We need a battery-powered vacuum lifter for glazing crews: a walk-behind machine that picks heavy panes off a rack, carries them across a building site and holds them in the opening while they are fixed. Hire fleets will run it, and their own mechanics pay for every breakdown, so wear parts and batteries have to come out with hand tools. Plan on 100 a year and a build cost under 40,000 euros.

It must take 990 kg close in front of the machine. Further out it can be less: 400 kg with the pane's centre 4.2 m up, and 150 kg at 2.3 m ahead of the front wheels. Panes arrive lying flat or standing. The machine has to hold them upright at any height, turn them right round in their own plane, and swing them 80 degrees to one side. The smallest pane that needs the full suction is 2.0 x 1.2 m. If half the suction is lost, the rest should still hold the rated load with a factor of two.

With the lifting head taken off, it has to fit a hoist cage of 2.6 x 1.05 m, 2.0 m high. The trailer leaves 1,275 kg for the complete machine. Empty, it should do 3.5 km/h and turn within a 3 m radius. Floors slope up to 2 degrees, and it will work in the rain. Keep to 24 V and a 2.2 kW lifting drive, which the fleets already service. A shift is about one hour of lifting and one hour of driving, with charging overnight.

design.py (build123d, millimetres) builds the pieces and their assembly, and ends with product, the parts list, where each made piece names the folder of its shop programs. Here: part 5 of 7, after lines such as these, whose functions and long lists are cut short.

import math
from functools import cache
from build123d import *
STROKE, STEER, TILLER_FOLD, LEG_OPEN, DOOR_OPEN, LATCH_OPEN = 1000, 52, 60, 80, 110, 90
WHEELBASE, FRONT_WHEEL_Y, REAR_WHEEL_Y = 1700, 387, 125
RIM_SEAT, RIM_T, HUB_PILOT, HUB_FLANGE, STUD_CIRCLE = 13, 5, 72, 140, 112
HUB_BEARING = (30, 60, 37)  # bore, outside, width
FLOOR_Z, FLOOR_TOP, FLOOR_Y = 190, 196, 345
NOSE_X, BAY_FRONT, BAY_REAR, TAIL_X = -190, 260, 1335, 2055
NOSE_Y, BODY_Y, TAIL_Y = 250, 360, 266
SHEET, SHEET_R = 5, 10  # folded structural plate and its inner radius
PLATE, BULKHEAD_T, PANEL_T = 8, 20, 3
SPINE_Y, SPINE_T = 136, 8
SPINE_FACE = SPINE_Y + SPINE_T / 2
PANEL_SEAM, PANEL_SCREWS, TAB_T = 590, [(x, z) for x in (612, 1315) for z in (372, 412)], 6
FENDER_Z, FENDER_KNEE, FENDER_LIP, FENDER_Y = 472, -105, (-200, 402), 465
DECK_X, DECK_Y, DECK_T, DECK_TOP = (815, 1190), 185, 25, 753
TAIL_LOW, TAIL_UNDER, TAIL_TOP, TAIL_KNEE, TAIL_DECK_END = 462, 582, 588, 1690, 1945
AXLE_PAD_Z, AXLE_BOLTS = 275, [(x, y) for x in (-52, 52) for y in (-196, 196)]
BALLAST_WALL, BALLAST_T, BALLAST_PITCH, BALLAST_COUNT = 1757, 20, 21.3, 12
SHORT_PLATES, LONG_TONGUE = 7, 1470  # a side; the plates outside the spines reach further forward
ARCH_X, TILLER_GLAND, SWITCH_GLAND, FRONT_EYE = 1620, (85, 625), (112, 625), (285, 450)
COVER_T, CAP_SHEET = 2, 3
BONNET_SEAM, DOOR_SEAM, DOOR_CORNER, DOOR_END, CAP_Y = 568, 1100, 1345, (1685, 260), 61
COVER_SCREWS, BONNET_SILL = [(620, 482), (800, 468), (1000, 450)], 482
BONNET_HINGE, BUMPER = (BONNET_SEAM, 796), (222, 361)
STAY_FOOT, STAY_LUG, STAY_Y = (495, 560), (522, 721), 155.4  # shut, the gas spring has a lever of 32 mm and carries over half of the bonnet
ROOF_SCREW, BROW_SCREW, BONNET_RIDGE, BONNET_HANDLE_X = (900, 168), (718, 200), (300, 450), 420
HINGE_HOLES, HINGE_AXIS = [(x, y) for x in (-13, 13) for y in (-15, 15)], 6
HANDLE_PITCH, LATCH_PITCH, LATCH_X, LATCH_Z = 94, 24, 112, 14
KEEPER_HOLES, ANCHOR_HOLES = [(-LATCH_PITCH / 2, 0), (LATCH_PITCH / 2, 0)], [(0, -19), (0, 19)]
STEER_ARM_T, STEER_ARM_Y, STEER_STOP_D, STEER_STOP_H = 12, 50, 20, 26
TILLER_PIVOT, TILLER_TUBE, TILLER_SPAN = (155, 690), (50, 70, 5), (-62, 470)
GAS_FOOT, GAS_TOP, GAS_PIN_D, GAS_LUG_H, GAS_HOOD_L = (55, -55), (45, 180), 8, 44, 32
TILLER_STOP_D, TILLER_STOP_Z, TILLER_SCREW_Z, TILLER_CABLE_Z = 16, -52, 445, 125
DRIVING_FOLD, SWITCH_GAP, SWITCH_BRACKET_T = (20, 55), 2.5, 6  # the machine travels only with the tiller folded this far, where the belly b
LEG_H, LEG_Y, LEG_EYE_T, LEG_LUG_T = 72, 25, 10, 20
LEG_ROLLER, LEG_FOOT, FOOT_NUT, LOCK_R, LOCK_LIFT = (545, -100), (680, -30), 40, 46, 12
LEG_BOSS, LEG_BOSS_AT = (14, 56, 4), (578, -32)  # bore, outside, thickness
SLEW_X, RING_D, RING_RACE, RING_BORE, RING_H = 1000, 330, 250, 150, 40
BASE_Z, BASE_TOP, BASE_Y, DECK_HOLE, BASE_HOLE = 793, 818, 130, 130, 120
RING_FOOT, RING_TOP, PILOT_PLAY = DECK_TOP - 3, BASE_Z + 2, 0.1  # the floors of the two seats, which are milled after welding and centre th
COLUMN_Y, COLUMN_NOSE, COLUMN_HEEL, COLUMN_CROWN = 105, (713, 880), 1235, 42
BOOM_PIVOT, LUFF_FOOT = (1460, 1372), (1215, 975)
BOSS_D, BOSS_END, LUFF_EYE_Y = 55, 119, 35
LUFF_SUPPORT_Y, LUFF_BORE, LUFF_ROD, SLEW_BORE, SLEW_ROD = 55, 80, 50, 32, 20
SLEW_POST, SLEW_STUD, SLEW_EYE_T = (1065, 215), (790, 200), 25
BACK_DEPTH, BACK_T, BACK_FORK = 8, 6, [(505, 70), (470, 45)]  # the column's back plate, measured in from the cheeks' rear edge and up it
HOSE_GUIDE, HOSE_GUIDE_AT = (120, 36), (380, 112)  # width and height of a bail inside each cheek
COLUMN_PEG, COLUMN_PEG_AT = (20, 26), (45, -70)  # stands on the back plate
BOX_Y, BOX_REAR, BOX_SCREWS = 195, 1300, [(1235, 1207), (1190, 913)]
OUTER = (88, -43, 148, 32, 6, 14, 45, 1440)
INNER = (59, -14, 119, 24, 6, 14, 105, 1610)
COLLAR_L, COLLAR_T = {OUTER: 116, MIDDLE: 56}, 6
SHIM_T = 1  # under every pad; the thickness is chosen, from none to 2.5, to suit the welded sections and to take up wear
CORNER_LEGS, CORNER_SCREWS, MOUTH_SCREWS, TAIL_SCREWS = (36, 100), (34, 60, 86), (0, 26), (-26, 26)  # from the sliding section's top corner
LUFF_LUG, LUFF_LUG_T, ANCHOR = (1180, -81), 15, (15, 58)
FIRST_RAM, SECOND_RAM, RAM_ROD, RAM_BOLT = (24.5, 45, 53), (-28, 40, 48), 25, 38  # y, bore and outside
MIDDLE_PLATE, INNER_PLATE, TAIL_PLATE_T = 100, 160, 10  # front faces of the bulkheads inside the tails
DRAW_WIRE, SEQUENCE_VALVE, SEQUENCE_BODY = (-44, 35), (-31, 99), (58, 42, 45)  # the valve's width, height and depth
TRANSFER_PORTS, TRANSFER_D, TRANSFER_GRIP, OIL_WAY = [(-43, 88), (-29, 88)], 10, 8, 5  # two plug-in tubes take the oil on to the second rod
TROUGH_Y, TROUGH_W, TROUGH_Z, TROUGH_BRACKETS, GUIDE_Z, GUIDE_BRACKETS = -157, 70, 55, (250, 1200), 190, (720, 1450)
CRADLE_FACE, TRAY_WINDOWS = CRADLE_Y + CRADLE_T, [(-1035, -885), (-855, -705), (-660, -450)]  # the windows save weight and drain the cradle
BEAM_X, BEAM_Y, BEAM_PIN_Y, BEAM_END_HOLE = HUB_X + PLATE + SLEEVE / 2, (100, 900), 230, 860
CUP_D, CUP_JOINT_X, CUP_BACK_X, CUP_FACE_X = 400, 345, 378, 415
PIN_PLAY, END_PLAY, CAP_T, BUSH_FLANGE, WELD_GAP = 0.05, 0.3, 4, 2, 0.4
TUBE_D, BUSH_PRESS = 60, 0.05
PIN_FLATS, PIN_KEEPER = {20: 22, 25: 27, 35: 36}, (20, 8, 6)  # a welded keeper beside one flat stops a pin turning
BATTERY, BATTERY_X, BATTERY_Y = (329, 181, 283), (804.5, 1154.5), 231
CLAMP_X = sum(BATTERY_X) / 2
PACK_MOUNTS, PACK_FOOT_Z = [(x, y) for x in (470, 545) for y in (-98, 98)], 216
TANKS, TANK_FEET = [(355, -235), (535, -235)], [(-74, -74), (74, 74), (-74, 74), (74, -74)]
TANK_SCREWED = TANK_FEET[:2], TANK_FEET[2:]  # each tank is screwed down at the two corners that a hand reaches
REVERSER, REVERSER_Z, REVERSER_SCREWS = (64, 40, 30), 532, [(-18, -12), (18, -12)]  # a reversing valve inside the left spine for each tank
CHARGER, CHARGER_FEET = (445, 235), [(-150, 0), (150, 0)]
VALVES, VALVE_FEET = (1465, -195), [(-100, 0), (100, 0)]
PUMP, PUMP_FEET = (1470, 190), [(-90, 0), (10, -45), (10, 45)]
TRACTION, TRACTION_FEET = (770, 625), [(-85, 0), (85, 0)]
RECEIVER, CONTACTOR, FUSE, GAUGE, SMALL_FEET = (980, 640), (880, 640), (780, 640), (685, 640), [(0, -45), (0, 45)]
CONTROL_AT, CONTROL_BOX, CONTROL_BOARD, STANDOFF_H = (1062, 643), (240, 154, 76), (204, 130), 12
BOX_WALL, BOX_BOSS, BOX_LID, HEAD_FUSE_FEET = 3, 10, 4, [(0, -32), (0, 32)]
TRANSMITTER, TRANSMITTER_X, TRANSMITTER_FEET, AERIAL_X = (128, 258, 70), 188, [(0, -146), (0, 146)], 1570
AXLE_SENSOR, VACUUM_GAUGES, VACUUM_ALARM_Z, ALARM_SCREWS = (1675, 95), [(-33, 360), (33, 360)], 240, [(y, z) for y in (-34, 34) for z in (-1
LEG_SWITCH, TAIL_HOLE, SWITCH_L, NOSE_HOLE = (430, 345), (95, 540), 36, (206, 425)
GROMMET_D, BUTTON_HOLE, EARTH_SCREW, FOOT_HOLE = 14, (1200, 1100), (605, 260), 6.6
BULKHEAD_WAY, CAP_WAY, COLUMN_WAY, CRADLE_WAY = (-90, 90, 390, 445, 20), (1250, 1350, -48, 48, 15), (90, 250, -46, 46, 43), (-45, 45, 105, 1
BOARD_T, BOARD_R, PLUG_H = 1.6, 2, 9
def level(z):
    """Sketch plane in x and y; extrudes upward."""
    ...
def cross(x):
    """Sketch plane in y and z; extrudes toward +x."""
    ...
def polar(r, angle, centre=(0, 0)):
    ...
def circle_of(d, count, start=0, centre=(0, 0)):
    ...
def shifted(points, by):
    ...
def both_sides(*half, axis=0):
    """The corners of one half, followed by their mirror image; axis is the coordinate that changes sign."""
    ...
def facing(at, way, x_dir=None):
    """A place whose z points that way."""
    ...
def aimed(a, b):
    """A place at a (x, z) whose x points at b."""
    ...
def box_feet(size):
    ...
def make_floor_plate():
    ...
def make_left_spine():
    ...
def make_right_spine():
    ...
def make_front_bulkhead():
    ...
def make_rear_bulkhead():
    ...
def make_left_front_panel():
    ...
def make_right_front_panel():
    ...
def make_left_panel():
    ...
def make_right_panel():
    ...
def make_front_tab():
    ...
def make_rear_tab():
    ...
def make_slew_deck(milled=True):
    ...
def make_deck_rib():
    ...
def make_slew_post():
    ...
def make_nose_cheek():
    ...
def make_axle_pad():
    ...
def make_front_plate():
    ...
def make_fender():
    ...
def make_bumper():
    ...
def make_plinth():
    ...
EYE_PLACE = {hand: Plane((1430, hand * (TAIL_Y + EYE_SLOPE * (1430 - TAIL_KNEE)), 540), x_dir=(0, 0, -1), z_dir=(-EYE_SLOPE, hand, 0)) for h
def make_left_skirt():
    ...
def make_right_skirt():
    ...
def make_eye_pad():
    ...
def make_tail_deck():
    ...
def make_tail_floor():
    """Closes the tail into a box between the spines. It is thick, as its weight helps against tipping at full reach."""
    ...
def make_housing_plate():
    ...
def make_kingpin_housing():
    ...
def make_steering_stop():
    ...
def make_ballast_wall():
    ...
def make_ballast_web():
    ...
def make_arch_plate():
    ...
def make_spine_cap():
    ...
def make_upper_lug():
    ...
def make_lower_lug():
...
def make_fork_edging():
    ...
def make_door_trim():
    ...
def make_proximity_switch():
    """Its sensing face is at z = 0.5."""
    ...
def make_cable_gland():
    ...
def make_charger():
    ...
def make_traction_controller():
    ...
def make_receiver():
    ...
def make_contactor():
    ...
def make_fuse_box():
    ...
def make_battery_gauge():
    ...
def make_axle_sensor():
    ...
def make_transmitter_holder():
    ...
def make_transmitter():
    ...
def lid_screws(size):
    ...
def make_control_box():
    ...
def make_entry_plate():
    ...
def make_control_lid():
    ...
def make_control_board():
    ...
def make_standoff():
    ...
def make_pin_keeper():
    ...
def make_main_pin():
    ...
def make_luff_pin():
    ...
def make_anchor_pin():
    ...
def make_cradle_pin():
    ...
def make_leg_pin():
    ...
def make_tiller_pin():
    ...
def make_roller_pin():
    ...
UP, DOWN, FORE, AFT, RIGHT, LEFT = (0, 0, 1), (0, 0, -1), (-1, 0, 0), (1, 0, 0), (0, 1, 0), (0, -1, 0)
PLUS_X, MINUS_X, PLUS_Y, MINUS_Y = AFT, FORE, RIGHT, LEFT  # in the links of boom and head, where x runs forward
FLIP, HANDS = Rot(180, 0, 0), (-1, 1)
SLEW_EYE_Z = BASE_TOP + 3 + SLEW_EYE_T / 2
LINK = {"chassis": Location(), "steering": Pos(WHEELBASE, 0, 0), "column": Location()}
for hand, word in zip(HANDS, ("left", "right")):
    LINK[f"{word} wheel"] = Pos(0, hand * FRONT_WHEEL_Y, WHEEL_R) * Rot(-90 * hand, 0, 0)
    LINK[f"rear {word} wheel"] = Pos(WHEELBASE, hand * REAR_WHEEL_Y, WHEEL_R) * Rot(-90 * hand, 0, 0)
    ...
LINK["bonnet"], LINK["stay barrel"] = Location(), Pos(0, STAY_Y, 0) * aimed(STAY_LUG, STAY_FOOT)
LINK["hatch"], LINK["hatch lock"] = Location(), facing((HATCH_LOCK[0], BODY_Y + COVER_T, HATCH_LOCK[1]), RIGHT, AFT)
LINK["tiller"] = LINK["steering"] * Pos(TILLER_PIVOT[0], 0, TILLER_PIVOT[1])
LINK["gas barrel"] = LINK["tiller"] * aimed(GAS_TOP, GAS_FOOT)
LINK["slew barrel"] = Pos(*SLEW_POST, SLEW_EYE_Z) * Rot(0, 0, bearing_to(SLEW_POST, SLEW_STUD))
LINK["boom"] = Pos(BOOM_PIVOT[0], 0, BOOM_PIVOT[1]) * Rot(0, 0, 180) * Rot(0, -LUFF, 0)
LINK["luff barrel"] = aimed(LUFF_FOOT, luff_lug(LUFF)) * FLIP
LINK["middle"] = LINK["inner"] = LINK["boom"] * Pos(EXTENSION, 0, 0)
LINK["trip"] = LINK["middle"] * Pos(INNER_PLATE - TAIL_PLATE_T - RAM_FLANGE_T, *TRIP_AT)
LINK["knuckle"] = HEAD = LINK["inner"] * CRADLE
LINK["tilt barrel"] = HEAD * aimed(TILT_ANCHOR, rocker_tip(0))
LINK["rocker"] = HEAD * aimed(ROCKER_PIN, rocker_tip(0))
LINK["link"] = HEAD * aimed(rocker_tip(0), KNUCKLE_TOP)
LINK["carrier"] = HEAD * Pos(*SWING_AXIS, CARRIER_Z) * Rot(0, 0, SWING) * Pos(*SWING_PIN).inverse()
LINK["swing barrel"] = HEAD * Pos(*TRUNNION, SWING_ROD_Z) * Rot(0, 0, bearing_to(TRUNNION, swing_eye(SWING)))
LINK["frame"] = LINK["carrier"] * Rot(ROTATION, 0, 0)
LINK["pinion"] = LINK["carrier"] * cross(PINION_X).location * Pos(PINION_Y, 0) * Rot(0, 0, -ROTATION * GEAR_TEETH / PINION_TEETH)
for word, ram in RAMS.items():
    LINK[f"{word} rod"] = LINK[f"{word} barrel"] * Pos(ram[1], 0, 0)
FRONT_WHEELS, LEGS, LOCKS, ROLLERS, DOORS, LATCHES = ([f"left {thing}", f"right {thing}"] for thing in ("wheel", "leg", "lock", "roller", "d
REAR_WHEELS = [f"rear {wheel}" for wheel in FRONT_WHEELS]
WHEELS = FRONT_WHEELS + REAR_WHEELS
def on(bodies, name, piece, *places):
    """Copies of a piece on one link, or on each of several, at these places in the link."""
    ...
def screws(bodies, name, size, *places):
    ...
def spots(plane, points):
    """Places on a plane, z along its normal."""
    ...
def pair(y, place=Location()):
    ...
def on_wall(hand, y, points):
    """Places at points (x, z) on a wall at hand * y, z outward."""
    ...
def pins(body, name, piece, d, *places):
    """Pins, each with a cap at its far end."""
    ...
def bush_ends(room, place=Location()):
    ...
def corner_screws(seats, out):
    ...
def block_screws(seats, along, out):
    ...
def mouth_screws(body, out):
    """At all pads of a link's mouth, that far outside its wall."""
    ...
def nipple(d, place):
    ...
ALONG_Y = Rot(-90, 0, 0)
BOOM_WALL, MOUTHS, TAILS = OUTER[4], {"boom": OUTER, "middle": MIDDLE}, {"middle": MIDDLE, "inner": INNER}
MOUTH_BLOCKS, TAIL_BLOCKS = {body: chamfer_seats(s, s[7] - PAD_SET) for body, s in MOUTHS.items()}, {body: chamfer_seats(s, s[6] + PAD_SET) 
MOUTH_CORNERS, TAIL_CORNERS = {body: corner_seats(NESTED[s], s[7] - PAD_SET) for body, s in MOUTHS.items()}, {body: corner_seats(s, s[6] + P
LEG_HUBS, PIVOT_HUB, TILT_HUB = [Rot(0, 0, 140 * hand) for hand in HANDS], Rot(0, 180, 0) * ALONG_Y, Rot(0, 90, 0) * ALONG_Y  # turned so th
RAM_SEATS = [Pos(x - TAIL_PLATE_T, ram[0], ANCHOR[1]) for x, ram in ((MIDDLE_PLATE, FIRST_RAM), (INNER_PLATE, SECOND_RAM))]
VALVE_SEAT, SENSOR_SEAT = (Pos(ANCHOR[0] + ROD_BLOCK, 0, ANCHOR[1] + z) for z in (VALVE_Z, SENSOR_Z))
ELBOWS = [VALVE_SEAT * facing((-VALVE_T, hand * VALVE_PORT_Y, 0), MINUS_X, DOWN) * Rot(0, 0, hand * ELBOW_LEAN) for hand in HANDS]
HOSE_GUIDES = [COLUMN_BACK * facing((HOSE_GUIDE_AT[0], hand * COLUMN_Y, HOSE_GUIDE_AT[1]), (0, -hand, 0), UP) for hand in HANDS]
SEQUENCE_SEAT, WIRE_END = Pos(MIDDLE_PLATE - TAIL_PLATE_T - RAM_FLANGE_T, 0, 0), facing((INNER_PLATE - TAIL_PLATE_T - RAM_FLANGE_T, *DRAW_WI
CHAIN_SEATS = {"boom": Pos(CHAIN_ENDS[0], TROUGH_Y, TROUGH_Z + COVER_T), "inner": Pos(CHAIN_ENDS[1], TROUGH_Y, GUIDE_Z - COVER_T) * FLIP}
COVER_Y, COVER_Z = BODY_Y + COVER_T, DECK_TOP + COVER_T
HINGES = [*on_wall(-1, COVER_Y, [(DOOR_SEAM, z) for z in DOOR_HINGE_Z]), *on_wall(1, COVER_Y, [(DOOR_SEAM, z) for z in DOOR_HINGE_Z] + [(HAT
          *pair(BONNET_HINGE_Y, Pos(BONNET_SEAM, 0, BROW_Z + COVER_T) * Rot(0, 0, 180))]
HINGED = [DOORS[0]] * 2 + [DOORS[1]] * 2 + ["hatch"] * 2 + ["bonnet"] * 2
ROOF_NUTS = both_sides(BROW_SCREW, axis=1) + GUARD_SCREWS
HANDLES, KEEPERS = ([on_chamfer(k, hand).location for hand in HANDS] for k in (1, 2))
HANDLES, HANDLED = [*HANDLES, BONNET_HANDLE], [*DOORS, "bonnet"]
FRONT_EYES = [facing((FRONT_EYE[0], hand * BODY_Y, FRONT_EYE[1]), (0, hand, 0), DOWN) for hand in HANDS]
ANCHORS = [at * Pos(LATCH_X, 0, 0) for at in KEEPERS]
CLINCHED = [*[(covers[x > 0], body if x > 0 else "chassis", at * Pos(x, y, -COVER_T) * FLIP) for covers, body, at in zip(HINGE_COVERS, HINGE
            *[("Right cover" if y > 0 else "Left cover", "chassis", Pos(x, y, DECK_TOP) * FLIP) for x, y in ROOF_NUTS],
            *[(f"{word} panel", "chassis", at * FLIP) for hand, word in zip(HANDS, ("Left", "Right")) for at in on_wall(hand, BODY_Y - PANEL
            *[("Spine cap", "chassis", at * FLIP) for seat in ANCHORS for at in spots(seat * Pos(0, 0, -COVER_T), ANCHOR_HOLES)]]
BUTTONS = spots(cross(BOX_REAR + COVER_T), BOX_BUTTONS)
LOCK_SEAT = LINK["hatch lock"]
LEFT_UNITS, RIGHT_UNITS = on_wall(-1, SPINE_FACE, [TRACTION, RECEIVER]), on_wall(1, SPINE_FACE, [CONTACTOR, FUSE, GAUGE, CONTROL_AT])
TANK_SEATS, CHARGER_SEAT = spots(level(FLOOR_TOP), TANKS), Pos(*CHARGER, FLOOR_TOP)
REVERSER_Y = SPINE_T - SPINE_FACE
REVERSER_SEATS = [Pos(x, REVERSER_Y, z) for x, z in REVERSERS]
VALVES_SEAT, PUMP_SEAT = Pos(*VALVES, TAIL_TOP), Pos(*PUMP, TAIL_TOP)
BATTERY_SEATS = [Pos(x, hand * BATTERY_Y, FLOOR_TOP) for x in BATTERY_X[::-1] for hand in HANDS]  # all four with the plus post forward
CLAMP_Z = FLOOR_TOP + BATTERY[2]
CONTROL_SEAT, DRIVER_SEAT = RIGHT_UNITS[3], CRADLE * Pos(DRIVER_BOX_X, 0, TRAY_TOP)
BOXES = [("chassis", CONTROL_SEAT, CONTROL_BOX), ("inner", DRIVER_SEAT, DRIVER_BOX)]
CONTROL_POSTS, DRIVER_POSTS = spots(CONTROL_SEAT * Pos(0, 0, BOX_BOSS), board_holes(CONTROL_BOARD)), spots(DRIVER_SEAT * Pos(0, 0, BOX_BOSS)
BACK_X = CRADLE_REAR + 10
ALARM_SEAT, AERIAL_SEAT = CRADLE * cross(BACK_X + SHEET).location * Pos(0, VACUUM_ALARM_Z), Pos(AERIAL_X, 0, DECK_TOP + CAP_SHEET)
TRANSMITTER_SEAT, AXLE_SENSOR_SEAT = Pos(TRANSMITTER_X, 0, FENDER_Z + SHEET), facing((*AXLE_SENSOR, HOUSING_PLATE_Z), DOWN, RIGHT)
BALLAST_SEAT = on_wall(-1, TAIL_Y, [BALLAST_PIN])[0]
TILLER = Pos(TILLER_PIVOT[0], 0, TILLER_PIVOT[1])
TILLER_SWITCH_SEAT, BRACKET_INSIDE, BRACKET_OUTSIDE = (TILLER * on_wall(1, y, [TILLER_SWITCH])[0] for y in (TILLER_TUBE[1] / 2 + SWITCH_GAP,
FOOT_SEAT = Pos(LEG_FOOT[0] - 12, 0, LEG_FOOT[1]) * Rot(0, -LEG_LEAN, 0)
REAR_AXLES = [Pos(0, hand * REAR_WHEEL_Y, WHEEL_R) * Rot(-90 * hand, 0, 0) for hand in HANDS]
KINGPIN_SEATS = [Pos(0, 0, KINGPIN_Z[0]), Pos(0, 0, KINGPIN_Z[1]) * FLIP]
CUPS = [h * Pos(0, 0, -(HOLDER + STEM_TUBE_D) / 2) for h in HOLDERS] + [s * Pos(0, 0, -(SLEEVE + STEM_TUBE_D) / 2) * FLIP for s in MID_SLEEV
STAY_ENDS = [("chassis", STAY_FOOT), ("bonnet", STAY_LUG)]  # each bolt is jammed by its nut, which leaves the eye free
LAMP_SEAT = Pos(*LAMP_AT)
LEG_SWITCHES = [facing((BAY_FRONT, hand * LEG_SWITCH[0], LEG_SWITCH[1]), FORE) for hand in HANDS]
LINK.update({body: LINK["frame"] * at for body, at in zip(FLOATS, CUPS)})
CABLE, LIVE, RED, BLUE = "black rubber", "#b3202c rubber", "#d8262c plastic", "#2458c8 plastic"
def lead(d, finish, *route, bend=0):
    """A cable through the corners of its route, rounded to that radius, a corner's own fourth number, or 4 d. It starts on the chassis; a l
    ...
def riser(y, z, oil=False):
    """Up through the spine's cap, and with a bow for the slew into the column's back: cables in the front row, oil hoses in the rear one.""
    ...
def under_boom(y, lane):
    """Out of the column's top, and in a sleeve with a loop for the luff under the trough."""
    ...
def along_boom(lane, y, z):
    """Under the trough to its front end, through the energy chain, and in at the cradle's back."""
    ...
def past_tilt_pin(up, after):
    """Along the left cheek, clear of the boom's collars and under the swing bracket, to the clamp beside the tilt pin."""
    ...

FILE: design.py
def oil_hoses():
    """Those of the telescope hang in a bow beside the luff cylinder, and slide in their guides as it comes down."""
    top, (dump, slew, luff, extend) = TAIL_TOP + 84, (VALVES[0] + x for x in VALVE_SECTIONS)
    ports = [(VALVES[1] + 18, 710), (VALVES[1] - 18, 726)]
    guide_y, bow = COLUMN_Y - HOSE_GUIDE[1] / 2, HOSE_GUIDE_AT[1] + 46

    def from_valve(x, k, y):
        return [(x, ports[k][0], top), (x, *ports[k]), (x, y, ports[k][1])]

    return [
        *[lead(12, CABLE, *from_valve(dump, k, y), (1250, y, 600), (x, y, 600), (x, at, 520), (x, at, 377)) for k, y, x, at in ((0, -75, 550, 25), (1, -95, 520, -25))],
        *[lead(10, CABLE, *from_valve(slew, k, y), (1322, y, ports[k][1] - 8), (1310, y, 778), (1190, 130 + y, 778), (1110, 125 + y, SLEW_EYE_Z), "slew barrel", (x, out, 0), (x, 42, 0))
          for k, y, x, out in ((0, 38, 65, 86), (1, 24, 160, 96))],
        *[lead(12, CABLE, *from_valve(luff, k, y), *riser(y, ports[k][1], True), back(455, 66 * hand, 26), back(455, 24 * hand, 135), "luff barrel", (194, -18 * hand, 120), (194, -18 * hand, 84), bend=60)
          for k, (hand, y) in enumerate(zip(HANDS, (-22, -8)))],
        *[lead(12, CABLE, *from_valve(extend, k, y), *riser(y, ports[k][1], True), back(300, hand * guide_y, bow), back(490, hand * guide_y, bow - 15), back(497, 44 * hand, 28),
               "boom", *[tuple((ELBOWS[1 - k] * Pos(ELBOW_DROP + out, 0, ELBOW_OUT)).position) for out in (40, 0)], bend=60) for k, (hand, y) in enumerate(zip(HANDS, (-36, 6)))],
    ]


def vacuum_hoses():
    port_z, valve_y, hoses = FLOOR_TOP + TANK_H + 25, REVERSER_Y + REVERSER[2] / 2, []
    stem_x, (gauge_y, gauge_z) = BACK_X + GAUGE_STEM - 5, VACUUM_GAUGES[1]
    for k, (colour, tank, hand) in enumerate(zip((RED, BLUE), TANKS, HANDS)):
        (x, y), (check_x, check_y) = shifted(TANK_PORTS[1:], tank)
        pump_x, inlet_x, lane = PUMP[0] + PUMP_PORTS[k], REVERSERS[k][0] + REVERSER[0] / 2 + BARB_L, -12 + 10 * k
        for j, (z, inlet, end) in enumerate(zip(PUMP_PORT_Z, REVERSER_INLETS, ((check_x, check_y + 22), (x, y + 30)))):  # suction, then blow-off: from the pump to the reversing valve, and on from there
            run_z = 582 - 20 * k - 10 * j
            hoses.append(lead(8, colour, (pump_x, PUMP[1] - 52, TAIL_TOP + z), (pump_x, 40, TAIL_TOP + z), (1345, -55, run_z + 58), (1250, valve_y, run_z), (inlet_x + 68, valve_y, run_z),
                              (inlet_x + 20, valve_y, REVERSER_Z + inlet), (inlet_x, valve_y, REVERSER_Z + inlet)))
            hoses.append(lead(8, colour, (end[0], valve_y, REVERSER_Z - REVERSER[1] / 2 - BARB_L), (end[0], valve_y, port_z), (*end, port_z)))
        hoses.append(lead(8, colour, (x, y - 30, port_z), (x, y - 72, port_z), (400 + 20 * k, y - 72, 612), (400 + 20 * k, lane, 612), *riser(lane, 612), *under_boom(lane, 16 - 10 * k),
                          *along_boom(16 - 10 * k, -20 * hand, 116), (stem_x, -20 * hand, 116), (stem_x, -58 * hand, 170), (stem_x, -58 * hand, gauge_z), (stem_x, -hand * (gauge_y + 5.5), gauge_z), bend=45))
        hoses.append(lead(8, colour, "cradle", (stem_x + 5, -hand * gauge_y, gauge_z), (stem_x + 32, -hand * gauge_y, gauge_z), (stem_x + 32, -58 * hand, 176), (-680, -58 * hand, 176), (-590, 30, 128 + 10 * k), (-480, CRADLE_FACE + CLAMP_SLOT, 142 + 10 * k),
                          *past_tilt_pin(-13 + 10 * k, 70 - 10 * k), "knuckle", (10 - 10 * k, 290, -50 + 10 * k, 70), "carrier", (105, 205, 12 * hand, 70), (105, 42, 12 * hand), bend=45))
    nipples = sorted(((cup * Pos(CUP_BACK_X - 24, *CUP_NIPPLE)).position for cup in CUPS), key=lambda at: math.atan2(at.Z, at.Y) % math.tau)
    spare_coil = [(HUB_FRONT + 30, 70, 50), *[(HUB_FRONT + 10 - 8 * k, *polar(135, 45 * k - 70, (180, 225))) for k in range(10)]]
    for k, (at, (y, z)) in enumerate(zip(nipples, UNION_PORTS)):
        red = at.Y * at.Z > 0 if abs(at.Z) > 200 else at.Y < 0
        bow = (BEAM_X + 65, at.Y * 0.55, math.copysign(65, at.Z) if abs(at.Z) > 200 else 0)
        run = spare_coil if k == 0 else [(HUB_FRONT + 30, math.copysign(110, at.Y), bow[2] / 3), bow]
        hoses.append(lead(8, RED if red else BLUE, "frame", (UNION_END + 14, y, z), (HUB_FRONT + 38, y, z), *run,
                          (BEAM_X + 35, at.Y - math.copysign(70, at.Y), at.Z), (BEAM_X + 40, at.Y, at.Z), tuple(at), bend=90))
    return hoses


if __name__ == "__main__":
    small_bush, large_bush, main_pin, cradle_pin, head_tube = make_small_bush(), make_large_bush(), make_main_pin(), make_cradle_pin(), make_head_tube()
    quadrant, standoff, leg_pin, roller_pin, nut, pin_keeper, chain_end = make_leg_quadrant(), make_standoff(), make_leg_pin(), make_roller_pin(), make_panel_nut(), make_pin_keeper(), make_chain_end()
    mouth_pad, tail_pad, pad_shim = make_mouth_pad(), make_tail_pad(), make_pad_shim()
    mouth_corner, tail_corner, mouth_shim, tail_shim = make_mouth_corner_pad(), make_tail_corner_pad(), make_mouth_corner_shim(), make_tail_corner_shim()
    leaf, handle, keeper, link_bush, nipple_piece, grommet, gland = make_hinge_leaf(), make_door_handle(), make_latch_keeper(), make_link_bush(), make_grease_nipple(), make_grommet(), make_cable_gland()
    leg_tube, leg_boss, switch, switch_nut, line_clamp, door_trim = make_leg_tube(), make_leg_boss(), make_proximity_switch(), make_switch_nut(), make_line_clamp(), make_door_trim()
    assembly = Compound(children=[
        *on("chassis", "Floor plate", make_floor_plate()),  # Floor plate
        *on("chassis", "Left spine", make_left_spine(), Pos(0, -SPINE_Y, 0)),  # Left spine
        *on("chassis", "Right spine", make_right_spine(), Pos(0, SPINE_Y, 0)),  # Right spine
        *on("chassis", "Front bulkhead", make_front_bulkhead()),  # Front bulkhead
        *on("chassis", "Rear bulkhead", make_rear_bulkhead()),  # Rear bulkhead
        *on("chassis", "Left front panel", make_left_front_panel()),  # Left front panel
        *on("chassis", "Right front panel", make_right_front_panel()),  # Right front panel
        *on("chassis", "Front tab", make_front_tab(), *pair(BODY_Y - PANEL_T - TAB_T / 2)),  # Front tab
        *on("chassis", "Rear tab", make_rear_tab(), *pair(BODY_Y - PANEL_T - TAB_T / 2)),  # Rear tab
        *on("chassis", "Left panel", make_left_panel()),  # Left panel
        *on("chassis", "Right panel", make_right_panel()),  # Right panel
        *screws("chassis", "Panel screw", "ISO7380 M6x10", *[at for hand in HANDS for at in on_wall(hand, BODY_Y, PANEL_SCREWS)]),  # Panel screw
        *on("chassis", "Battery tray", make_battery_tray(), *[Pos(0, 0, FLOOR_TOP + 3) * turn for turn in (FLIP, Location())]),  # Battery tray
        *on("chassis", "Deck rib", make_deck_rib(), Pos(DECK_X[0] + 12, 0, 0), Pos(DECK_X[1] - 12, 0, 0)),  # Deck rib
        *on("chassis", "Slew deck", make_slew_deck()),  # Slew deck
        *on("chassis", "Slew post", make_slew_post(), Pos(*SLEW_POST, DECK_TOP)),  # Slew post
        *on("chassis", "Nose cheek", make_nose_cheek(), *pair(NOSE_Y - PLATE / 2)),  # Nose cheek
        *on("chassis", "Axle pad", make_axle_pad(), Rot(0, 0, 180), Location()),  # Axle pad
        *on("chassis", "Front plate", make_front_plate()),  # Front plate
        *on("chassis", "Fender", make_fender()),  # Fender
        *on("chassis", "Plinth", make_plinth()),  # Plinth
        *on("chassis", "Bumper", make_bumper(), *spots(level(FENDER_Z + SHEET), both_sides(BUMPER, axis=1))),  # Bumper
        *on("chassis", "Left skirt", make_left_skirt()),  # Left skirt
        *on("chassis", "Right skirt", make_right_skirt()),  # Right skirt
        *on("chassis", "Tail deck", make_tail_deck()),  # Tail deck
        *on("chassis", "Housing plate", make_housing_plate()),  # Housing plate
        *on("chassis", "Tail floor", make_tail_floor()),  # Tail floor
        *on("chassis", "Kingpin housing", make_kingpin_housing(), LINK["steering"]),  # Kingpin housing
        *on("chassis", "Steering stop", make_steering_stop(), *[Pos(WHEELBASE, 0, TAIL_TOP) * Rot(0, 0, hand * STEER) * Pos(110, hand * (STEER_ARM_Y + STEER_STOP_D / 2)) for hand in HANDS]),  # Steering stop
        *on("chassis", "Ballast wall", make_ballast_wall()),  # Ballast wall
        *on("chassis", "Ballast web", make_ballast_web()),  # Ballast web
        *on("chassis", "Arch plate", make_arch_plate()),  # Arch plate
        *on("chassis", "Spine cap", make_spine_cap()),  # Spine cap
        *on("chassis", "Upper lug", make_upper_lug(), *[LINK[leg] * Pos(0, 0, UPPER_LUG_Z) for leg in LEGS]),  # Upper lug
        *on("chassis", "Lower lug", make_lower_lug(), *[LINK[leg] * Pos(0, 0, LOWER_LUG_Z) for leg in LEGS]),  # Lower lug

        *on("chassis", "Leg spring", make_leg_spring(), *[LINK[leg] * Pos(0, 0, LOWER_LUG_Z + LEG_LUG_T) for leg in LEGS]),  # Leg spring
        *on("chassis", "Eye pad", make_eye_pad(), *[EYE_PLACE[hand].location for hand in HANDS], *[at * Pos(0, 0, SHEET - PANEL_T) for at in FRONT_EYES]),  # Eye pad
        *on("chassis", "Lifting eye", make_lifting_eye(), *[EYE_PLACE[hand].location for hand in HANDS], *FRONT_EYES),  # Lifting eye
        *on("chassis", "Ballast plate", make_ballast_plate(), *[Pos(0, hand * BALLAST_PITCH * (k + 0.75), 0) for hand in HANDS for k in range(SHORT_PLATES)]),  # Ballast plate
        *on("chassis", "Long ballast plate", make_long_ballast_plate(), *[Pos(0, hand * BALLAST_PITCH * (k + 0.75), 0) for hand in HANDS for k in range(SHORT_PLATES, BALLAST_COUNT)]),  # Long ballast plate
        *on("chassis", "Ballast pin", make_ballast_pin(), BALLAST_SEAT),  # Ballast pin
        *on("chassis", "Ballast pin head", make_ballast_pin_head(), BALLAST_SEAT),  # Ballast pin head
        *on("chassis", "Ballast pin grip", make_ballast_pin_grip(), BALLAST_SEAT * Pos(0, 0, SHEET)),  # Ballast pin grip
        *on("chassis", "Ballast keeper", pin_keeper, BALLAST_SEAT * Pos(0, -PIN_HEAD[1] - (PIN_KEEPER[1] + WELD_GAP) / 2, 0)),  # Ballast keeper
        *on("chassis", "Spring clip", make_spring_clip(), BALLAST_SEAT * Pos(0, 0, CLIP_Z)),  # Spring clip
        *on("chassis", "Left cover", make_left_cover()),  # Left cover
        *on("chassis", "Right cover", make_right_cover()),  # Right cover
        *on("left door", "Left door", make_left_door()),  # Left door
        *on("right door", "Right door", make_right_door()),  # Right door
        *[copy for body, hand in zip(DOORS, HANDS) for copy in on(body, "Door trim", door_trim, facing((DOOR_END[0] + (1 - hand) * COVER_T / 2, 0, 0), (hand, 0, 0), (0, hand, 0)))],  # Door trim
        *on("hatch", "Hatch", make_hatch()),  # Hatch
        *on("chassis", "Brow", make_brow()),  # Brow
        *on("bonnet", "Bonnet", make_bonnet()),  # Bonnet
        *on("bonnet", "Bonnet lug", make_bonnet_lug(), Pos(0, SPINE_Y, 0)),  # Bonnet lug
        *on("chassis", "Slew guard", make_slew_guard()),  # Slew guard
        *[copy for _, body, at in CLINCHED for copy in screws(body, "Clinch nut", "CLINCH M5", at)],  # Clinch nut
        *on("chassis", "Hinge", make_hinge(), *HINGES),  # Hinge
        *[copy for body, at in zip(HINGED, HINGES) for copy in on(body, "Hinge leaf", leaf, at)],  # Hinge leaf
        *[copy for body, at in zip(HINGED, HINGES) for x, y in HINGE_HOLES for copy in screws(body if x > 0 else "chassis", "Hinge screw", "ISO7380 M5x10", at * Pos(x, y, 4))],  # Hinge screw
        *[copy for body, at in zip(HANDLED, HANDLES) for copy in on(body, "Door handle", handle, at)],  # Door handle
        *[copy for body, at in zip(DOORS, KEEPERS) for copy in on(body, "Latch keeper", keeper, at)],  # Latch keeper
        *[copy for body, at in zip(DOORS, KEEPERS) for x, y in KEEPER_HOLES for copy in screws(body, "Keeper screw", "ISO7380 M5x8", at * Pos(x, y, -COVER_T) * FLIP)],  # Keeper screw
        *on("chassis", "Latch anchor", make_latch_anchor(), *ANCHORS),  # Latch anchor
        *on(LATCHES, "Latch arm", make_latch_arm()),  # Latch arm
        *screws("chassis", "Anchor screw", "ISO7380 M5x8", *[at for seat in ANCHORS for at in spots(seat * Pos(0, 0, CAP_SHEET - COVER_T + 3), ANCHOR_HOLES)]),  # Anchor screw
        *[copy for body, at in zip(HANDLED, HANDLES) for u in HANDS for copy in screws(body, "Handle screw", "ISO7380 M5x10", at * Pos(u * HANDLE_PITCH / 2, 0, -COVER_T) * FLIP)],  # Handle screw
        *on("hatch", "Hatch lock", make_hatch_lock(), LOCK_SEAT),  # Hatch lock
        *on("hatch", "Panel nut", nut, LOCK_SEAT * Pos(0, 0, -COVER_T) * FLIP),  # Panel nut
        *on("hatch lock", "Lock core", make_lock_core()),  # Lock core
        *on("hatch lock", "Lock cam", make_lock_cam()),  # Lock cam
        *screws("hatch lock", "Cam screw", "ISO7380 M5x10", Pos(0, 0, LOCK_CAM_Z) * FLIP),  # Cam screw
        *screws("chassis", "Cover screw", "ISO7380 M5x8", *[at for hand in HANDS for at in on_wall(hand, COVER_Y, COVER_SCREWS)]),  # Cover screw
        *screws("chassis", "Roof screw", "ISO7380 M6x10", *spots(level(COVER_Z), both_sides(ROOF_SCREW, axis=1))),  # Roof screw
        *screws("chassis", "Brow screw", "ISO7380 M5x8", *spots(level(COVER_Z + COVER_T), ROOF_NUTS)),  # Brow screw
        *on("chassis", "Battery", make_battery(), *BATTERY_SEATS),  # Battery
        *on("chassis", "Battery clamp", make_battery_clamp(), *pair(BATTERY_Y, Pos(CLAMP_X, 0, CLAMP_Z))),  # Battery clamp
        *screws("chassis", "Battery rod", "ROD M8x320", *pair(BATTERY_Y, Pos(CLAMP_X, 0, CLAMP_Z + 18))),  # Battery rod
        *screws("chassis", "Battery nut", "ISO7040 M8", *pair(BATTERY_Y, Pos(CLAMP_X, 0, CLAMP_Z + SHEET)), *pair(BATTERY_Y, Pos(CLAMP_X, 0, FLOOR_Z) * FLIP)),  # Battery nut
        *on("chassis", "Rubber mount", make_rubber_mount(), *spots(level(FLOOR_TOP), PACK_MOUNTS)),  # Rubber mount
        *on("chassis", "Power pack", make_power_pack()),  # Power pack
        *screws("chassis", "Pack nut", "ISO7040 M8", *[at * FLIP for at in spots(level(FLOOR_Z), PACK_MOUNTS)], *spots(level(PACK_FOOT_Z + 4), PACK_MOUNTS)),  # Pack nut
        *on("chassis", "Valve block", make_valve_block(), VALVES_SEAT),  # Valve block
        *on("chassis", "Vacuum pump", make_vacuum_pump(), PUMP_SEAT),  # Vacuum pump
        *on("chassis", "Vacuum tank", make_vacuum_tank(), *TANK_SEATS),  # Vacuum tank
        *on("chassis", "Vacuum switch", make_vacuum_switch(), *[at * Pos(*TANK_PORTS[0], TANK_H) for at in TANK_SEATS]),  # Vacuum switch
        *on("chassis", "Release valve", make_release_valve(), *[at * Pos(*TANK_PORTS[1], TANK_H) for at in TANK_SEATS]),  # Release valve
        *on("chassis", "Check valve", make_check_valve(), *[at * Pos(*TANK_PORTS[2], TANK_H) for at in TANK_SEATS]),  # Check valve
        *on("chassis", "Reversing valve", make_reversing_valve(), *REVERSER_SEATS),  # Reversing valve
        *on("chassis", "Silencer", make_silencer(), *[at * facing((-REVERSER[0] / 2, REVERSER[2] / 2, 0), FORE) for at in REVERSER_SEATS]),  # Silencer
        *screws("chassis", "Reversing valve screw", "ISO4762 M6x16", *on_wall(-1, SPINE_FACE, REVERSER_HOLES)),  # Reversing valve screw
        *on("chassis", "Proximity switch", switch, *LEG_SWITCHES),  # Proximity switch
        *on("chassis", "Switch nut", switch_nut, *[at * Pos(0, 0, BULKHEAD_T) for at in LEG_SWITCHES]),  # Switch nut
        *on("chassis", "Axle load sensor", make_axle_sensor(), AXLE_SENSOR_SEAT),  # Axle load sensor
        *screws("chassis", "Axle sensor screw", "ISO4762 M6x16", *spots(AXLE_SENSOR_SEAT * Pos(0, 0, 6), SMALL_FEET)),  # Axle sensor screw
        *on("chassis", "Transmitter holder", make_transmitter_holder(), TRANSMITTER_SEAT),  # Transmitter holder
        *on("chassis", "Radio transmitter", make_transmitter(), TRANSMITTER_SEAT * Pos(0, 0, 6)),  # Radio transmitter
        *on("chassis", "Aerial", make_aerial(), AERIAL_SEAT),  # Aerial
        *on("chassis", "Panel nut", nut, AERIAL_SEAT * Pos(0, 0, -CAP_SHEET) * FLIP),  # Panel nut
        *on("chassis", "Cable gland", gland, *[facing((ARCH_X + SHEET, *at), AFT) for at in (TILLER_GLAND, SWITCH_GLAND)]),  # Cable gland
        *on("chassis", "Bulkhead edging", make_edging(BULKHEAD_WAY, BULKHEAD_T), cross(BAY_FRONT - BULKHEAD_T).location),  # Bulkhead edging
        *on("chassis", "Cap edging", make_edging(CAP_WAY, CAP_SHEET), level(DECK_TOP).location),  # Cap edging
        *on("chassis", "Grommet", grommet, *[on_wall(hand, NOSE_Y - PLATE / 2, [NOSE_HOLE])[0] for hand in HANDS], facing((BAY_REAR + PLATE / 2, *TAIL_HOLE), FORE)),  # Grommet
        *screws("chassis", "Earth screw", "ISO4762 M6x8", *on_wall(1, SPINE_FACE, [EARTH_SCREW])),  # Earth screw
        *on("chassis", "Charger", make_charger(), CHARGER_SEAT),  # Charger
        *screws("chassis", "Foot screw", "ISO4762 M6x12", *[at * Pos(0, 0, 6) for seat, feet in ((VALVES_SEAT, VALVE_FEET), (PUMP_SEAT, PUMP_FEET), (CHARGER_SEAT, CHARGER_FEET), (TRANSMITTER_SEAT, TRANSMITTER_FEET), *zip(TANK_SEATS, TANK_SCREWED)) for at in spots(seat, feet)]),  # Foot screw
        *on("chassis", "Traction controller", make_traction_controller(), LEFT_UNITS[0]),  # Traction controller
        *on("chassis", "Radio receiver", make_receiver(), LEFT_UNITS[1]),  # Radio receiver
        *on("chassis", "Contactor", make_contactor(), RIGHT_UNITS[0]),  # Contactor
        *on("chassis", "Fuse box", make_fuse_box(), RIGHT_UNITS[1]),  # Fuse box
        *on("chassis", "Battery gauge", make_battery_gauge(), RIGHT_UNITS[2]),  # Battery gauge
        *screws("chassis", "Unit screw", "ISO4762 M6x12", *[at * Pos(0, 0, 6) for seat in LEFT_UNITS + RIGHT_UNITS[:3] for at in spots(seat, TRACTION_FEET if seat is LEFT_UNITS[0] else SMALL_FEET)]),  # Unit screw
        *on("chassis", "Control box", make_control_box(), CONTROL_SEAT),  # Control box
        *on("chassis", "Entry plate", make_entry_plate(), CONTROL_SEAT),  # Entry plate
        *on("chassis", "Control lid", make_control_lid(), CONTROL_SEAT),  # Control lid
        *[copy for body, seat, size in BOXES for copy in screws(body, "Box foot screw", "ISO4762 M6x12", *spots(seat * Pos(0, 0, 6), box_feet(size)))],  # Box foot screw
        *[copy for body, seat, size in BOXES for copy in screws(body, "Lid screw", "ISO7380 M5x12", *spots(seat * Pos(0, 0, size[2] + BOX_LID), lid_screws(size)))],  # Lid screw
        *on("chassis", "Standoff", standoff, *CONTROL_POSTS),  # Standoff
        *on("chassis", "Control board", make_control_board(), CONTROL_SEAT * Pos(0, 0, BOX_BOSS + STANDOFF_H)),  # Control board
        *screws("chassis", "Board screw", "ISO7380 M4x8", *[at * Pos(0, 0, STANDOFF_H + BOARD_T) for at in CONTROL_POSTS]),  # Board screw
        *on("chassis", "Transaxle", make_transaxle()),  # Transaxle
        *screws("chassis", "Axle bolt", "ISO4762 M12x30", *[at * FLIP for at in spots(level(AXLE_PAD_Z - 18), AXLE_BOLTS)]),  # Axle bolt
        *on(FRONT_WHEELS, "Drive hub", make_drive_hub()),  # Drive hub
        *on(WHEELS, "Tyre", make_tyre()),  # Tyre
        *on(WHEELS, "Rim", make_rim()),  # Rim
        *screws(WHEELS, "Wheel bolt", "ISO4017 M12x20", *spots(level(RIM_SEAT + RIM_T), circle_of(STUD_CIRCLE, 5))),  # Wheel bolt
        *on(REAR_WHEELS, "Rear hub", make_rear_hub()),  # Rear hub
        *on(REAR_WHEELS, "Hub bearing outer", make_hub_bearing_outer()),  # Hub bearing outer
        *on(REAR_WHEELS, "Hub cap", make_hub_cap()),  # Hub cap
        *on("steering", "Hub bearing inner", make_hub_bearing_inner(), *REAR_AXLES),  # Hub bearing inner
        *screws("steering", "Hub washer", "ISO7089 M20", *[at * Pos(0, 0, HUB_BEARING[2] / 2) for at in REAR_AXLES]),  # Hub washer
        *screws("steering", "Hub nut", "ISO7040 M20", *[at * Pos(0, 0, HUB_BEARING[2] / 2 + 3) for at in REAR_AXLES]),  # Hub nut
        *on("steering", "Stub axle", make_stub_axle(), *REAR_AXLES),  # Stub axle
        *on("steering", "Steering post", make_steering_post()),  # Steering post
        *on("steering", "Kingpin", make_kingpin()),  # Kingpin
        *on("steering", "Kingpin cone", make_kingpin_cone(), *KINGPIN_SEATS),  # Kingpin cone
        *on("steering", "Kingpin spacer", make_kingpin_spacer()),  # Kingpin spacer
        *on("steering", "Kingpin shim", make_kingpin_shim(), Pos(0, 0, KINGPIN_SPACER_Z[1])),  # Kingpin shim
        *on("chassis", "Kingpin cup", make_kingpin_cup(), *[LINK["steering"] * at for at in KINGPIN_SEATS]),  # Kingpin cup
        *on("steering", "Steering arm", make_steering_arm()),  # Steering arm
        *on("steering", "Tiller cheek", make_tiller_cheek(), *pair(FORK_Y + PLATE / 2, TILLER)),  # Tiller cheek
        *on("steering", "Tiller stop", make_tiller_stop(), *[TILLER * Pos(x, 0, z) for x, z in TILLER_STOPS]),  # Tiller stop
        *on("steering", "Switch bracket", make_switch_bracket(), TILLER * Pos(0, FORK_Y + PLATE + SWITCH_BRACKET_T / 2, 0)),  # Switch bracket
        *on("steering", "Proximity switch", switch, TILLER_SWITCH_SEAT),  # Proximity switch
        *on("steering", "Switch nut", switch_nut, BRACKET_INSIDE * FLIP, BRACKET_OUTSIDE),  # Switch nut
        *pins("steering", "Tiller pin", make_tiller_pin(), 20, TILLER * on_wall(1, FORK_Y + PLATE, [(0, 0)])[0]),  # Tiller pin
        *on("steering", "Gas spacer", make_gas_spacer(), *[TILLER * on_wall(hand, 6.2, [GAS_FOOT])[0] for hand in HANDS]),  # Gas spacer
        *screws("steering", "Gas foot bolt", "ISO4762 M8x100", TILLER * on_wall(-1, FORK_Y + PLATE, [GAS_FOOT])[0]),  # Gas foot bolt
        *screws("steering", "Gas nut", "ISO7040 M8", TILLER * on_wall(1, FORK_Y + PLATE, [GAS_FOOT])[0]),  # Gas nut
        *on("tiller", "Tiller tube", make_tiller_tube()),  # Tiller tube
        *on("tiller", "Tiller sleeve", make_tiller_sleeve(), ALONG_Y),  # Tiller sleeve
        *on("tiller", "Gas lug", make_gas_lug(), *pair(6.2 + SHEET / 2)),  # Gas lug
        *on("tiller", "Gas hood", make_gas_hood(), Pos(TILLER_TUBE[0] / 2, 0, GAS_TOP[1] + GAS_LUG_H / 2)),  # Gas hood
        *screws("tiller", "Gas top bolt", "ISO4762 M8x35", *on_wall(-1, 6.2 + SHEET, [GAS_TOP])),  # Gas top bolt
        *screws("tiller", "Gas nut", "ISO7040 M8", *on_wall(1, 6.2 + SHEET, [GAS_TOP])),  # Gas nut
        *on(["gas barrel", "stay barrel"], "Gas spring barrel", make_gas_barrel()),  # Gas spring barrel
        *on(["gas rod", "stay rod"], "Gas spring rod", make_gas_rod()),  # Gas spring rod
        *[copy for body, at in STAY_ENDS for copy in screws(body, "Stay nut", "ISO7040 M8", *on_wall(1, SPINE_FACE, [at]))],  # Stay nut
        *[copy for body, at in STAY_ENDS for copy in screws(body, "Stay bolt", "ISO4762 M8x30", *on_wall(1, STAY_Y + 6.2, [at]))],  # Stay bolt
        *on("tiller", "Cable gland", gland, *on_wall(1, TILLER_TUBE[1] / 2, [(0, TILLER_CABLE_Z)])),  # Cable gland
        *on("tiller", "Tiller head", make_tiller_head()),  # Tiller head
        *on("tiller", "Belly button", make_belly_button()),  # Belly button
        *on("tiller", "Thumb throttle", make_thumb_throttle(), *pair(56.5, Pos(HEAD_LEAN, 0, GRIP_Z))),  # Thumb throttle
        *screws("tiller", "Tiller screw", "ISO7380 M5x12", *[on_wall(hand, 41, [(0, TILLER_SCREW_Z)])[0] for hand in HANDS]),  # Tiller screw
        *[copy for body, at in zip(LEGS, LEG_HUBS) for copy in on(body, "Leg tube", leg_tube, at)],  # Leg tube
        *[copy for body, at in zip(LEGS, LEG_HUBS) for copy in on(body, "Grease nipple", nipple_piece, nipple(2 * LEG_Y, at))],  # Grease nipple
        *on("left leg", "Leg quadrant", quadrant, Pos(0, 0, LEG_H - LEG_EYE_T / 2)),  # Leg quadrant
        *on("right leg", "Leg quadrant", quadrant, Pos(0, 0, LEG_H - LEG_EYE_T / 2) * FLIP),  # Leg quadrant
        *on(LEGS, "Leg eye", make_leg_eye()),  # Leg eye
        *on(LEGS, "Leg side", make_leg_side(), *pair(LEG_Y + SHEET / 2)),  # Leg side
        *[copy for leg, hand in zip(LEGS, HANDS) for copy in on(leg, "Leg boss", leg_boss, *on_wall(-hand, LEG_Y + SHEET, [LEG_BOSS_AT]))],  # Leg boss
        *on(LEGS, "Leg top", make_leg_top(), aimed(*LEG_TOP)),  # Leg top
        *on(LEGS, "Leg bottom", make_leg_bottom()),  # Leg bottom
        *on(LEGS, "Foot nut", make_foot_nut(), FOOT_SEAT),  # Foot nut
        *on(LEGS, "Levelling foot", make_levelling_foot(), FOOT_SEAT),  # Levelling foot
        *screws(LEGS, "Jam nut", "ISO4035 M20", FOOT_SEAT * Pos(0, 0, -FOOT_NUT / 2 - 10)),  # Jam nut
        *on(ROLLERS, "Leg roller", make_leg_roller()),  # Leg roller
        *[copy for leg, hand in zip(LEGS, HANDS) for copy in pins(leg, "Roller pin", roller_pin, 20, *on_wall(-hand, LEG_Y + SHEET, [LEG_ROLLER]))],  # Roller pin
        *on(LEGS, "Small bush", small_bush, *bush_ends(LEG_ROOM)),  # Small bush
        *pins("chassis", "Leg pin", leg_pin, 25, *[LINK[leg] * Pos(0, 0, UPPER_LUG_Z + LEG_LUG_T) for leg in LEGS]),  # Leg pin
        *on("chassis", "Plunger body", make_plunger_body(), *[LINK[lock_link] for lock_link in LOCKS]),  # Plunger body
        *on(LOCKS, "Plunger pin", make_plunger_pin()),  # Plunger pin
        *on("chassis", "Slew outer ring", make_slew_outer_ring(), Pos(SLEW_X, 0, 0)),  # Slew outer ring
        *screws("chassis", "Outer ring bolt", "ISO4762 M12x45", *spots(Pos(SLEW_X, 0, RING_FOOT + RING_H - 13), RING_OUTER_BOLTS)),  # Outer ring bolt
        *on("column", "Slew inner ring", make_slew_inner_ring(), Pos(SLEW_X, 0, 0)),  # Slew inner ring
        *screws("column", "Inner ring bolt", "ISO4762 M12x45", *spots(Pos(SLEW_X, 0, BASE_TOP), RING_INNER_BOLTS)),  # Inner ring bolt
        *on("column", "Column base", make_column_base()),  # Column base
        *on("column", "Slew stud", make_slew_stud(), Pos(*SLEW_STUD, BASE_TOP)),  # Slew stud
        *on("column", "Left cheek", make_left_cheek(), Pos(0, -COLUMN_Y - PLATE / 2, 0)),  # Left cheek
        *on("column", "Right cheek", make_right_cheek(), Pos(0, COLUMN_Y + PLATE / 2, 0)),  # Right cheek
        *on("column", "Column flange", make_column_flange(), *[COLUMN_FRONT * Pos(0, 0, -3) * turn * Pos(0, COLUMN_Y + PLATE, 0) for turn in (FLIP, Location())]),  # Column flange
        *on("column", "Column back", make_column_back(), COLUMN_BACK),  # Column back
        *on("column", "Column edging", make_edging(COLUMN_WAY, BACK_T), COLUMN_BACK * Pos(0, 0, BACK_DEPTH)),  # Column edging
        *on("column", "Fork edging", make_fork_edging(), COLUMN_BACK * Pos(0, 0, BACK_DEPTH)),  # Fork edging
        *on("column", "Column peg", make_column_peg(), COLUMN_BACK * Pos(*COLUMN_PEG_AT, BACK_DEPTH) * FLIP),  # Column peg
        *on("column", "Hose guide", make_hose_guide(), *HOSE_GUIDES),  # Hose guide
        *on("column", "Column nose", make_column_nose()),  # Column nose
        *on("column", "Luff support", make_luff_support(), *pair(LUFF_SUPPORT_Y)),  # Luff support
        *on("column", "Grommet", grommet, *on_wall(1, COLUMN_Y + PLATE / 2, [BUTTON_HOLE])),  # Grommet
        *on("column", "Pivot boss", make_pivot_boss(), *[on_wall(hand, COLUMN_Y, [BOOM_PIVOT])[0] for hand in HANDS]),  # Pivot boss
        *on("column", "Long boss", make_long_boss(), *[on_wall(hand, BOSS_END - LONG_BOSS, [LUFF_FOOT])[0] for hand in HANDS]),  # Long boss
        *pins("column", "Main pin", main_pin, 35, *on_wall(1, BOSS_END, [BOOM_PIVOT, LUFF_FOOT])),  # Main pin
        *on("column", "Lamp shelf", make_lamp_shelf()),  # Lamp shelf
        *on("column", "Lamp tower", make_lamp_base(), LAMP_SEAT),  # Lamp tower
        *on("column", "Lamp lens", make_lamp_lens(), LAMP_SEAT),  # Lamp lens
        *screws("column", "Lamp screw", "ISO4762 M6x16", *[LAMP_SEAT * Pos(hand * 22, 0, -6) * FLIP for hand in HANDS]),  # Lamp screw
        *on("column", "Button box", make_button_box()),  # Button box

        *screws("column", "Box screw", "ISO7380 M6x10", *on_wall(1, COLUMN_Y + PLATE + COVER_T, BOX_SCREWS)),  # Box screw
        *on("column", "Stop button", make_stop_button(), BUTTONS[0]),  # Stop button
        *on("column", "Key switch", make_key_switch(), BUTTONS[1]),  # Key switch
        *on("column", "Panel nut", nut, *[at * Pos(0, 0, -COVER_T) * FLIP for at in BUTTONS]),  # Panel nut
        *on("slew barrel", "Slew cylinder", make_slew_barrel()),  # Slew cylinder
        *on("slew rod", "Slew rod", make_slew_rod()),  # Slew rod
        *on("luff barrel", "Luff cylinder", make_luff_barrel()),  # Luff cylinder
        *on("luff rod", "Luff rod", make_luff_rod()),  # Luff rod
        *on("boom", "Outer left", make_outer_left()),  # Outer left
        *on("boom", "Outer right", make_outer_right()),  # Outer right
        *on("boom", "Pivot lug", make_pivot_lug(), *pair(OUTER[0] + 5)),  # Pivot lug
        *on("boom", "Tail frame", make_tail_frame()),  # Tail frame
        *on("boom", "Pivot tube", make_pivot_tube(), PIVOT_HUB),  # Pivot tube
        *on("boom", "Grease nipple", nipple_piece, nipple(TUBE_D, PIVOT_HUB)),  # Grease nipple
        *on("boom", "Large bush", large_bush, *bush_ends(2 * COLUMN_Y, ALONG_Y)),  # Large bush
        *on("boom", "Outer left collar", make_outer_left_collar()),  # Outer left collar
        *on("boom", "Outer right collar", make_outer_right_collar()),  # Outer right collar
        *on("boom", "Boom saddle", make_boom_saddle()),  # Boom saddle
        *on("boom", "Luff lug", make_luff_lug(), *pair(LUFF_LUG_Y + LUFF_LUG_T / 2)),  # Luff lug
        *on("boom", "Tie lug", make_tie_lug(), Pos(0, 45, 0)),  # Tie lug
        *pins("boom", "Luff pin", make_luff_pin(), 35, *on_wall(-1, LUFF_LUG_Y + LUFF_LUG_T, [LUFF_LUG])),  # Luff pin
        *pins("boom", "Anchor pin", make_anchor_pin(), 35, *on_wall(-1, OUTER[0] + 10, [ANCHOR])),  # Anchor pin
        *[copy for body, seats in MOUTH_BLOCKS.items() for copy in on(body, "Mouth pad", mouth_pad, *[at * Pos(0, 0, -BOOM_WALL - SHIM_T) * FLIP for at in seats])],  # Mouth pad
        *[copy for body, seats in MOUTH_BLOCKS.items() for copy in on(body, "Pad shim", pad_shim, *[at * Pos(0, 0, -BOOM_WALL) * FLIP for at in seats])],  # Pad shim
        *[copy for body, seats in MOUTH_CORNERS.items() for copy in on(body, "Mouth corner pad", mouth_corner, *seats)],  # Mouth corner pad
        *[copy for body, seats in MOUTH_CORNERS.items() for copy in on(body, "Mouth corner shim", mouth_shim, *seats)],  # Mouth corner shim
        *[copy for body in MOUTHS for copy in screws(body, "Pad insert", "INSERT M6x5", *mouth_screws(body, -BOOM_WALL - SHIM_T))],  # Pad insert
        *[copy for body in MOUTHS for copy in screws(body, "Pad screw", "ISO7380 M6x18", *mouth_screws(body, COLLAR_T))],  # Pad screw
        *[copy for body, seats in TAIL_BLOCKS.items() for copy in on(body, "Tail pad", tail_pad, *[at * Pos(0, 0, SHIM_T) for at in seats])],  # Tail pad
        *[copy for body, seats in TAIL_BLOCKS.items() for copy in on(body, "Pad shim", pad_shim, *seats)],  # Pad shim
        *[copy for body, seats in TAIL_CORNERS.items() for copy in on(body, "Tail corner pad", tail_corner, *seats)],  # Tail corner pad
        *[copy for body, seats in TAIL_CORNERS.items() for copy in on(body, "Tail corner shim", tail_shim, *seats)],  # Tail corner shim
        *[copy for body, seats in TAIL_BLOCKS.items() for copy in screws(body, "Tail pad screw", "ISO7380 M5x10", *block_screws(seats, TAIL_SCREWS, SHIM_T + PAD_FLOOR))],  # Tail pad screw
        *[copy for body, seats in TAIL_CORNERS.items() for copy in screws(body, "Tail corner screw", "ISO10642 M5x12", *corner_screws(seats, TAIL_LAYERS[2] - PAD_SINK))],  # Tail corner screw
        *on("boom", "First extension rod", make_first_rod(), Pos(ANCHOR[0], FIRST_RAM[0], ANCHOR[1])),  # First extension rod
        *on("boom", "Holding valve", make_holding_valve(), VALVE_SEAT),  # Holding valve
        *screws("boom", "Valve screw", "ISO4762 M6x40", *[VALVE_SEAT * facing((-VALVE_T, *at), MINUS_X) for at in ROD_SCREWS]),  # Valve screw
        *on("boom", "Hose elbow", make_hose_elbow(), *ELBOWS),  # Hose elbow
        *on("boom", "Trough bracket", make_trough_bracket(), *[Pos(x, 0, TROUGH_Z - SHEET) for x in TROUGH_BRACKETS]),  # Trough bracket
        *on("boom", "Chain trough", make_chain_trough()),  # Chain trough
        *on("boom", "Line clamp", line_clamp, *spots(level(TROUGH_Z - SHEET), TROUGH_SCREWS)),  # Line clamp
        *screws("boom", "Trough screw", "ISO7380 M5x12", *spots(level(TROUGH_Z + COVER_T), TROUGH_SCREWS)),  # Trough screw
        *on("boom", "Boom sensor", make_boom_sensor(), SENSOR_SEAT),  # Boom sensor
        *screws("boom", "Sensor screw", "ISO4762 M6x50", *[SENSOR_SEAT * facing((-SENSOR_T, *at), MINUS_X) for at in ROD_SCREWS]),  # Sensor screw
        *[copy for body, seat in CHAIN_SEATS.items() for copy in on(body, "Chain end", chain_end, seat)],  # Chain end
        *[copy for body, seat in CHAIN_SEATS.items() for copy in screws(body, "Chain end screw", "ISO7380 M5x10", *[at * FLIP for at in spots(seat * Pos(0, 0, -COVER_T), CHAIN_END_SCREWS)])],  # Chain end screw
        *on("middle", "Middle left", make_middle_left()),  # Middle left
        *on("middle", "Middle right", make_middle_right()),  # Middle right
        *on("middle", "Middle tail", make_middle_tail()),  # Middle tail
        *on("middle", "Middle left collar", make_middle_left_collar()),  # Middle left collar
        *on("middle", "Middle right collar", make_middle_right_collar()),  # Middle right collar
        *on("middle", "Extension barrel", make_extension_barrel(), RAM_SEATS[0]),  # Extension barrel
        *screws("middle", "Barrel bolt", "ISO4762 M10x25", *[RAM_SEATS[0] * facing((-RAM_FLANGE_T, 0, hand * RAM_BOLT), MINUS_X) for hand in HANDS]),  # Barrel bolt
        *on("middle", "Second extension rod", make_second_rod(), Pos(MIDDLE_PLATE, SECOND_RAM[0], ANCHOR[1])),  # Second extension rod
        *on("middle", "Port block", make_port_block(), Pos(MIDDLE_PLATE, SECOND_RAM[0], ANCHOR[1])),  # Port block
        *screws("middle", "Rod nut", "ISO7040 M20", facing((MIDDLE_PLATE - TAIL_PLATE_T, SECOND_RAM[0], ANCHOR[1]), MINUS_X)),  # Rod nut
        *on("middle", "Sequence valve", make_sequence_valve(), SEQUENCE_SEAT),  # Sequence valve
        *on("trip", "Trip plunger", make_trip_plunger()),  # Trip plunger
        *screws("middle", "Sequence valve screw", "ISO4762 M6x55", *[SEQUENCE_SEAT * facing((-SEQUENCE_BODY[2], *at), MINUS_X) for at in SEQUENCE_SCREWS]),  # Sequence valve screw
        *on("middle", "Transfer tube", make_transfer_tube(), *[facing((MIDDLE_PLATE + TRANSFER_GRIP, *at), MINUS_X) for at in TRANSFER_PORTS]),  # Transfer tube
        *on("inner", "Inner left", make_inner_left()),  # Inner left
        *on("inner", "Inner right", make_inner_right()),  # Inner right
        *on("inner", "Inner tail", make_inner_tail()),  # Inner tail
        *on("inner", "Inner sill", make_inner_sill()),  # Inner sill
        *on("inner", "Nose plate", make_nose_plate(), *pair(INNER[0] + 5)),  # Nose plate
        *on("inner", "Nose cap", make_nose_cap()),  # Nose cap
        *on("inner", "Second barrel", make_second_barrel(), RAM_SEATS[1]),  # Second barrel
        *on("inner", "Wire anchor", make_wire_anchor(), WIRE_END),  # Wire anchor
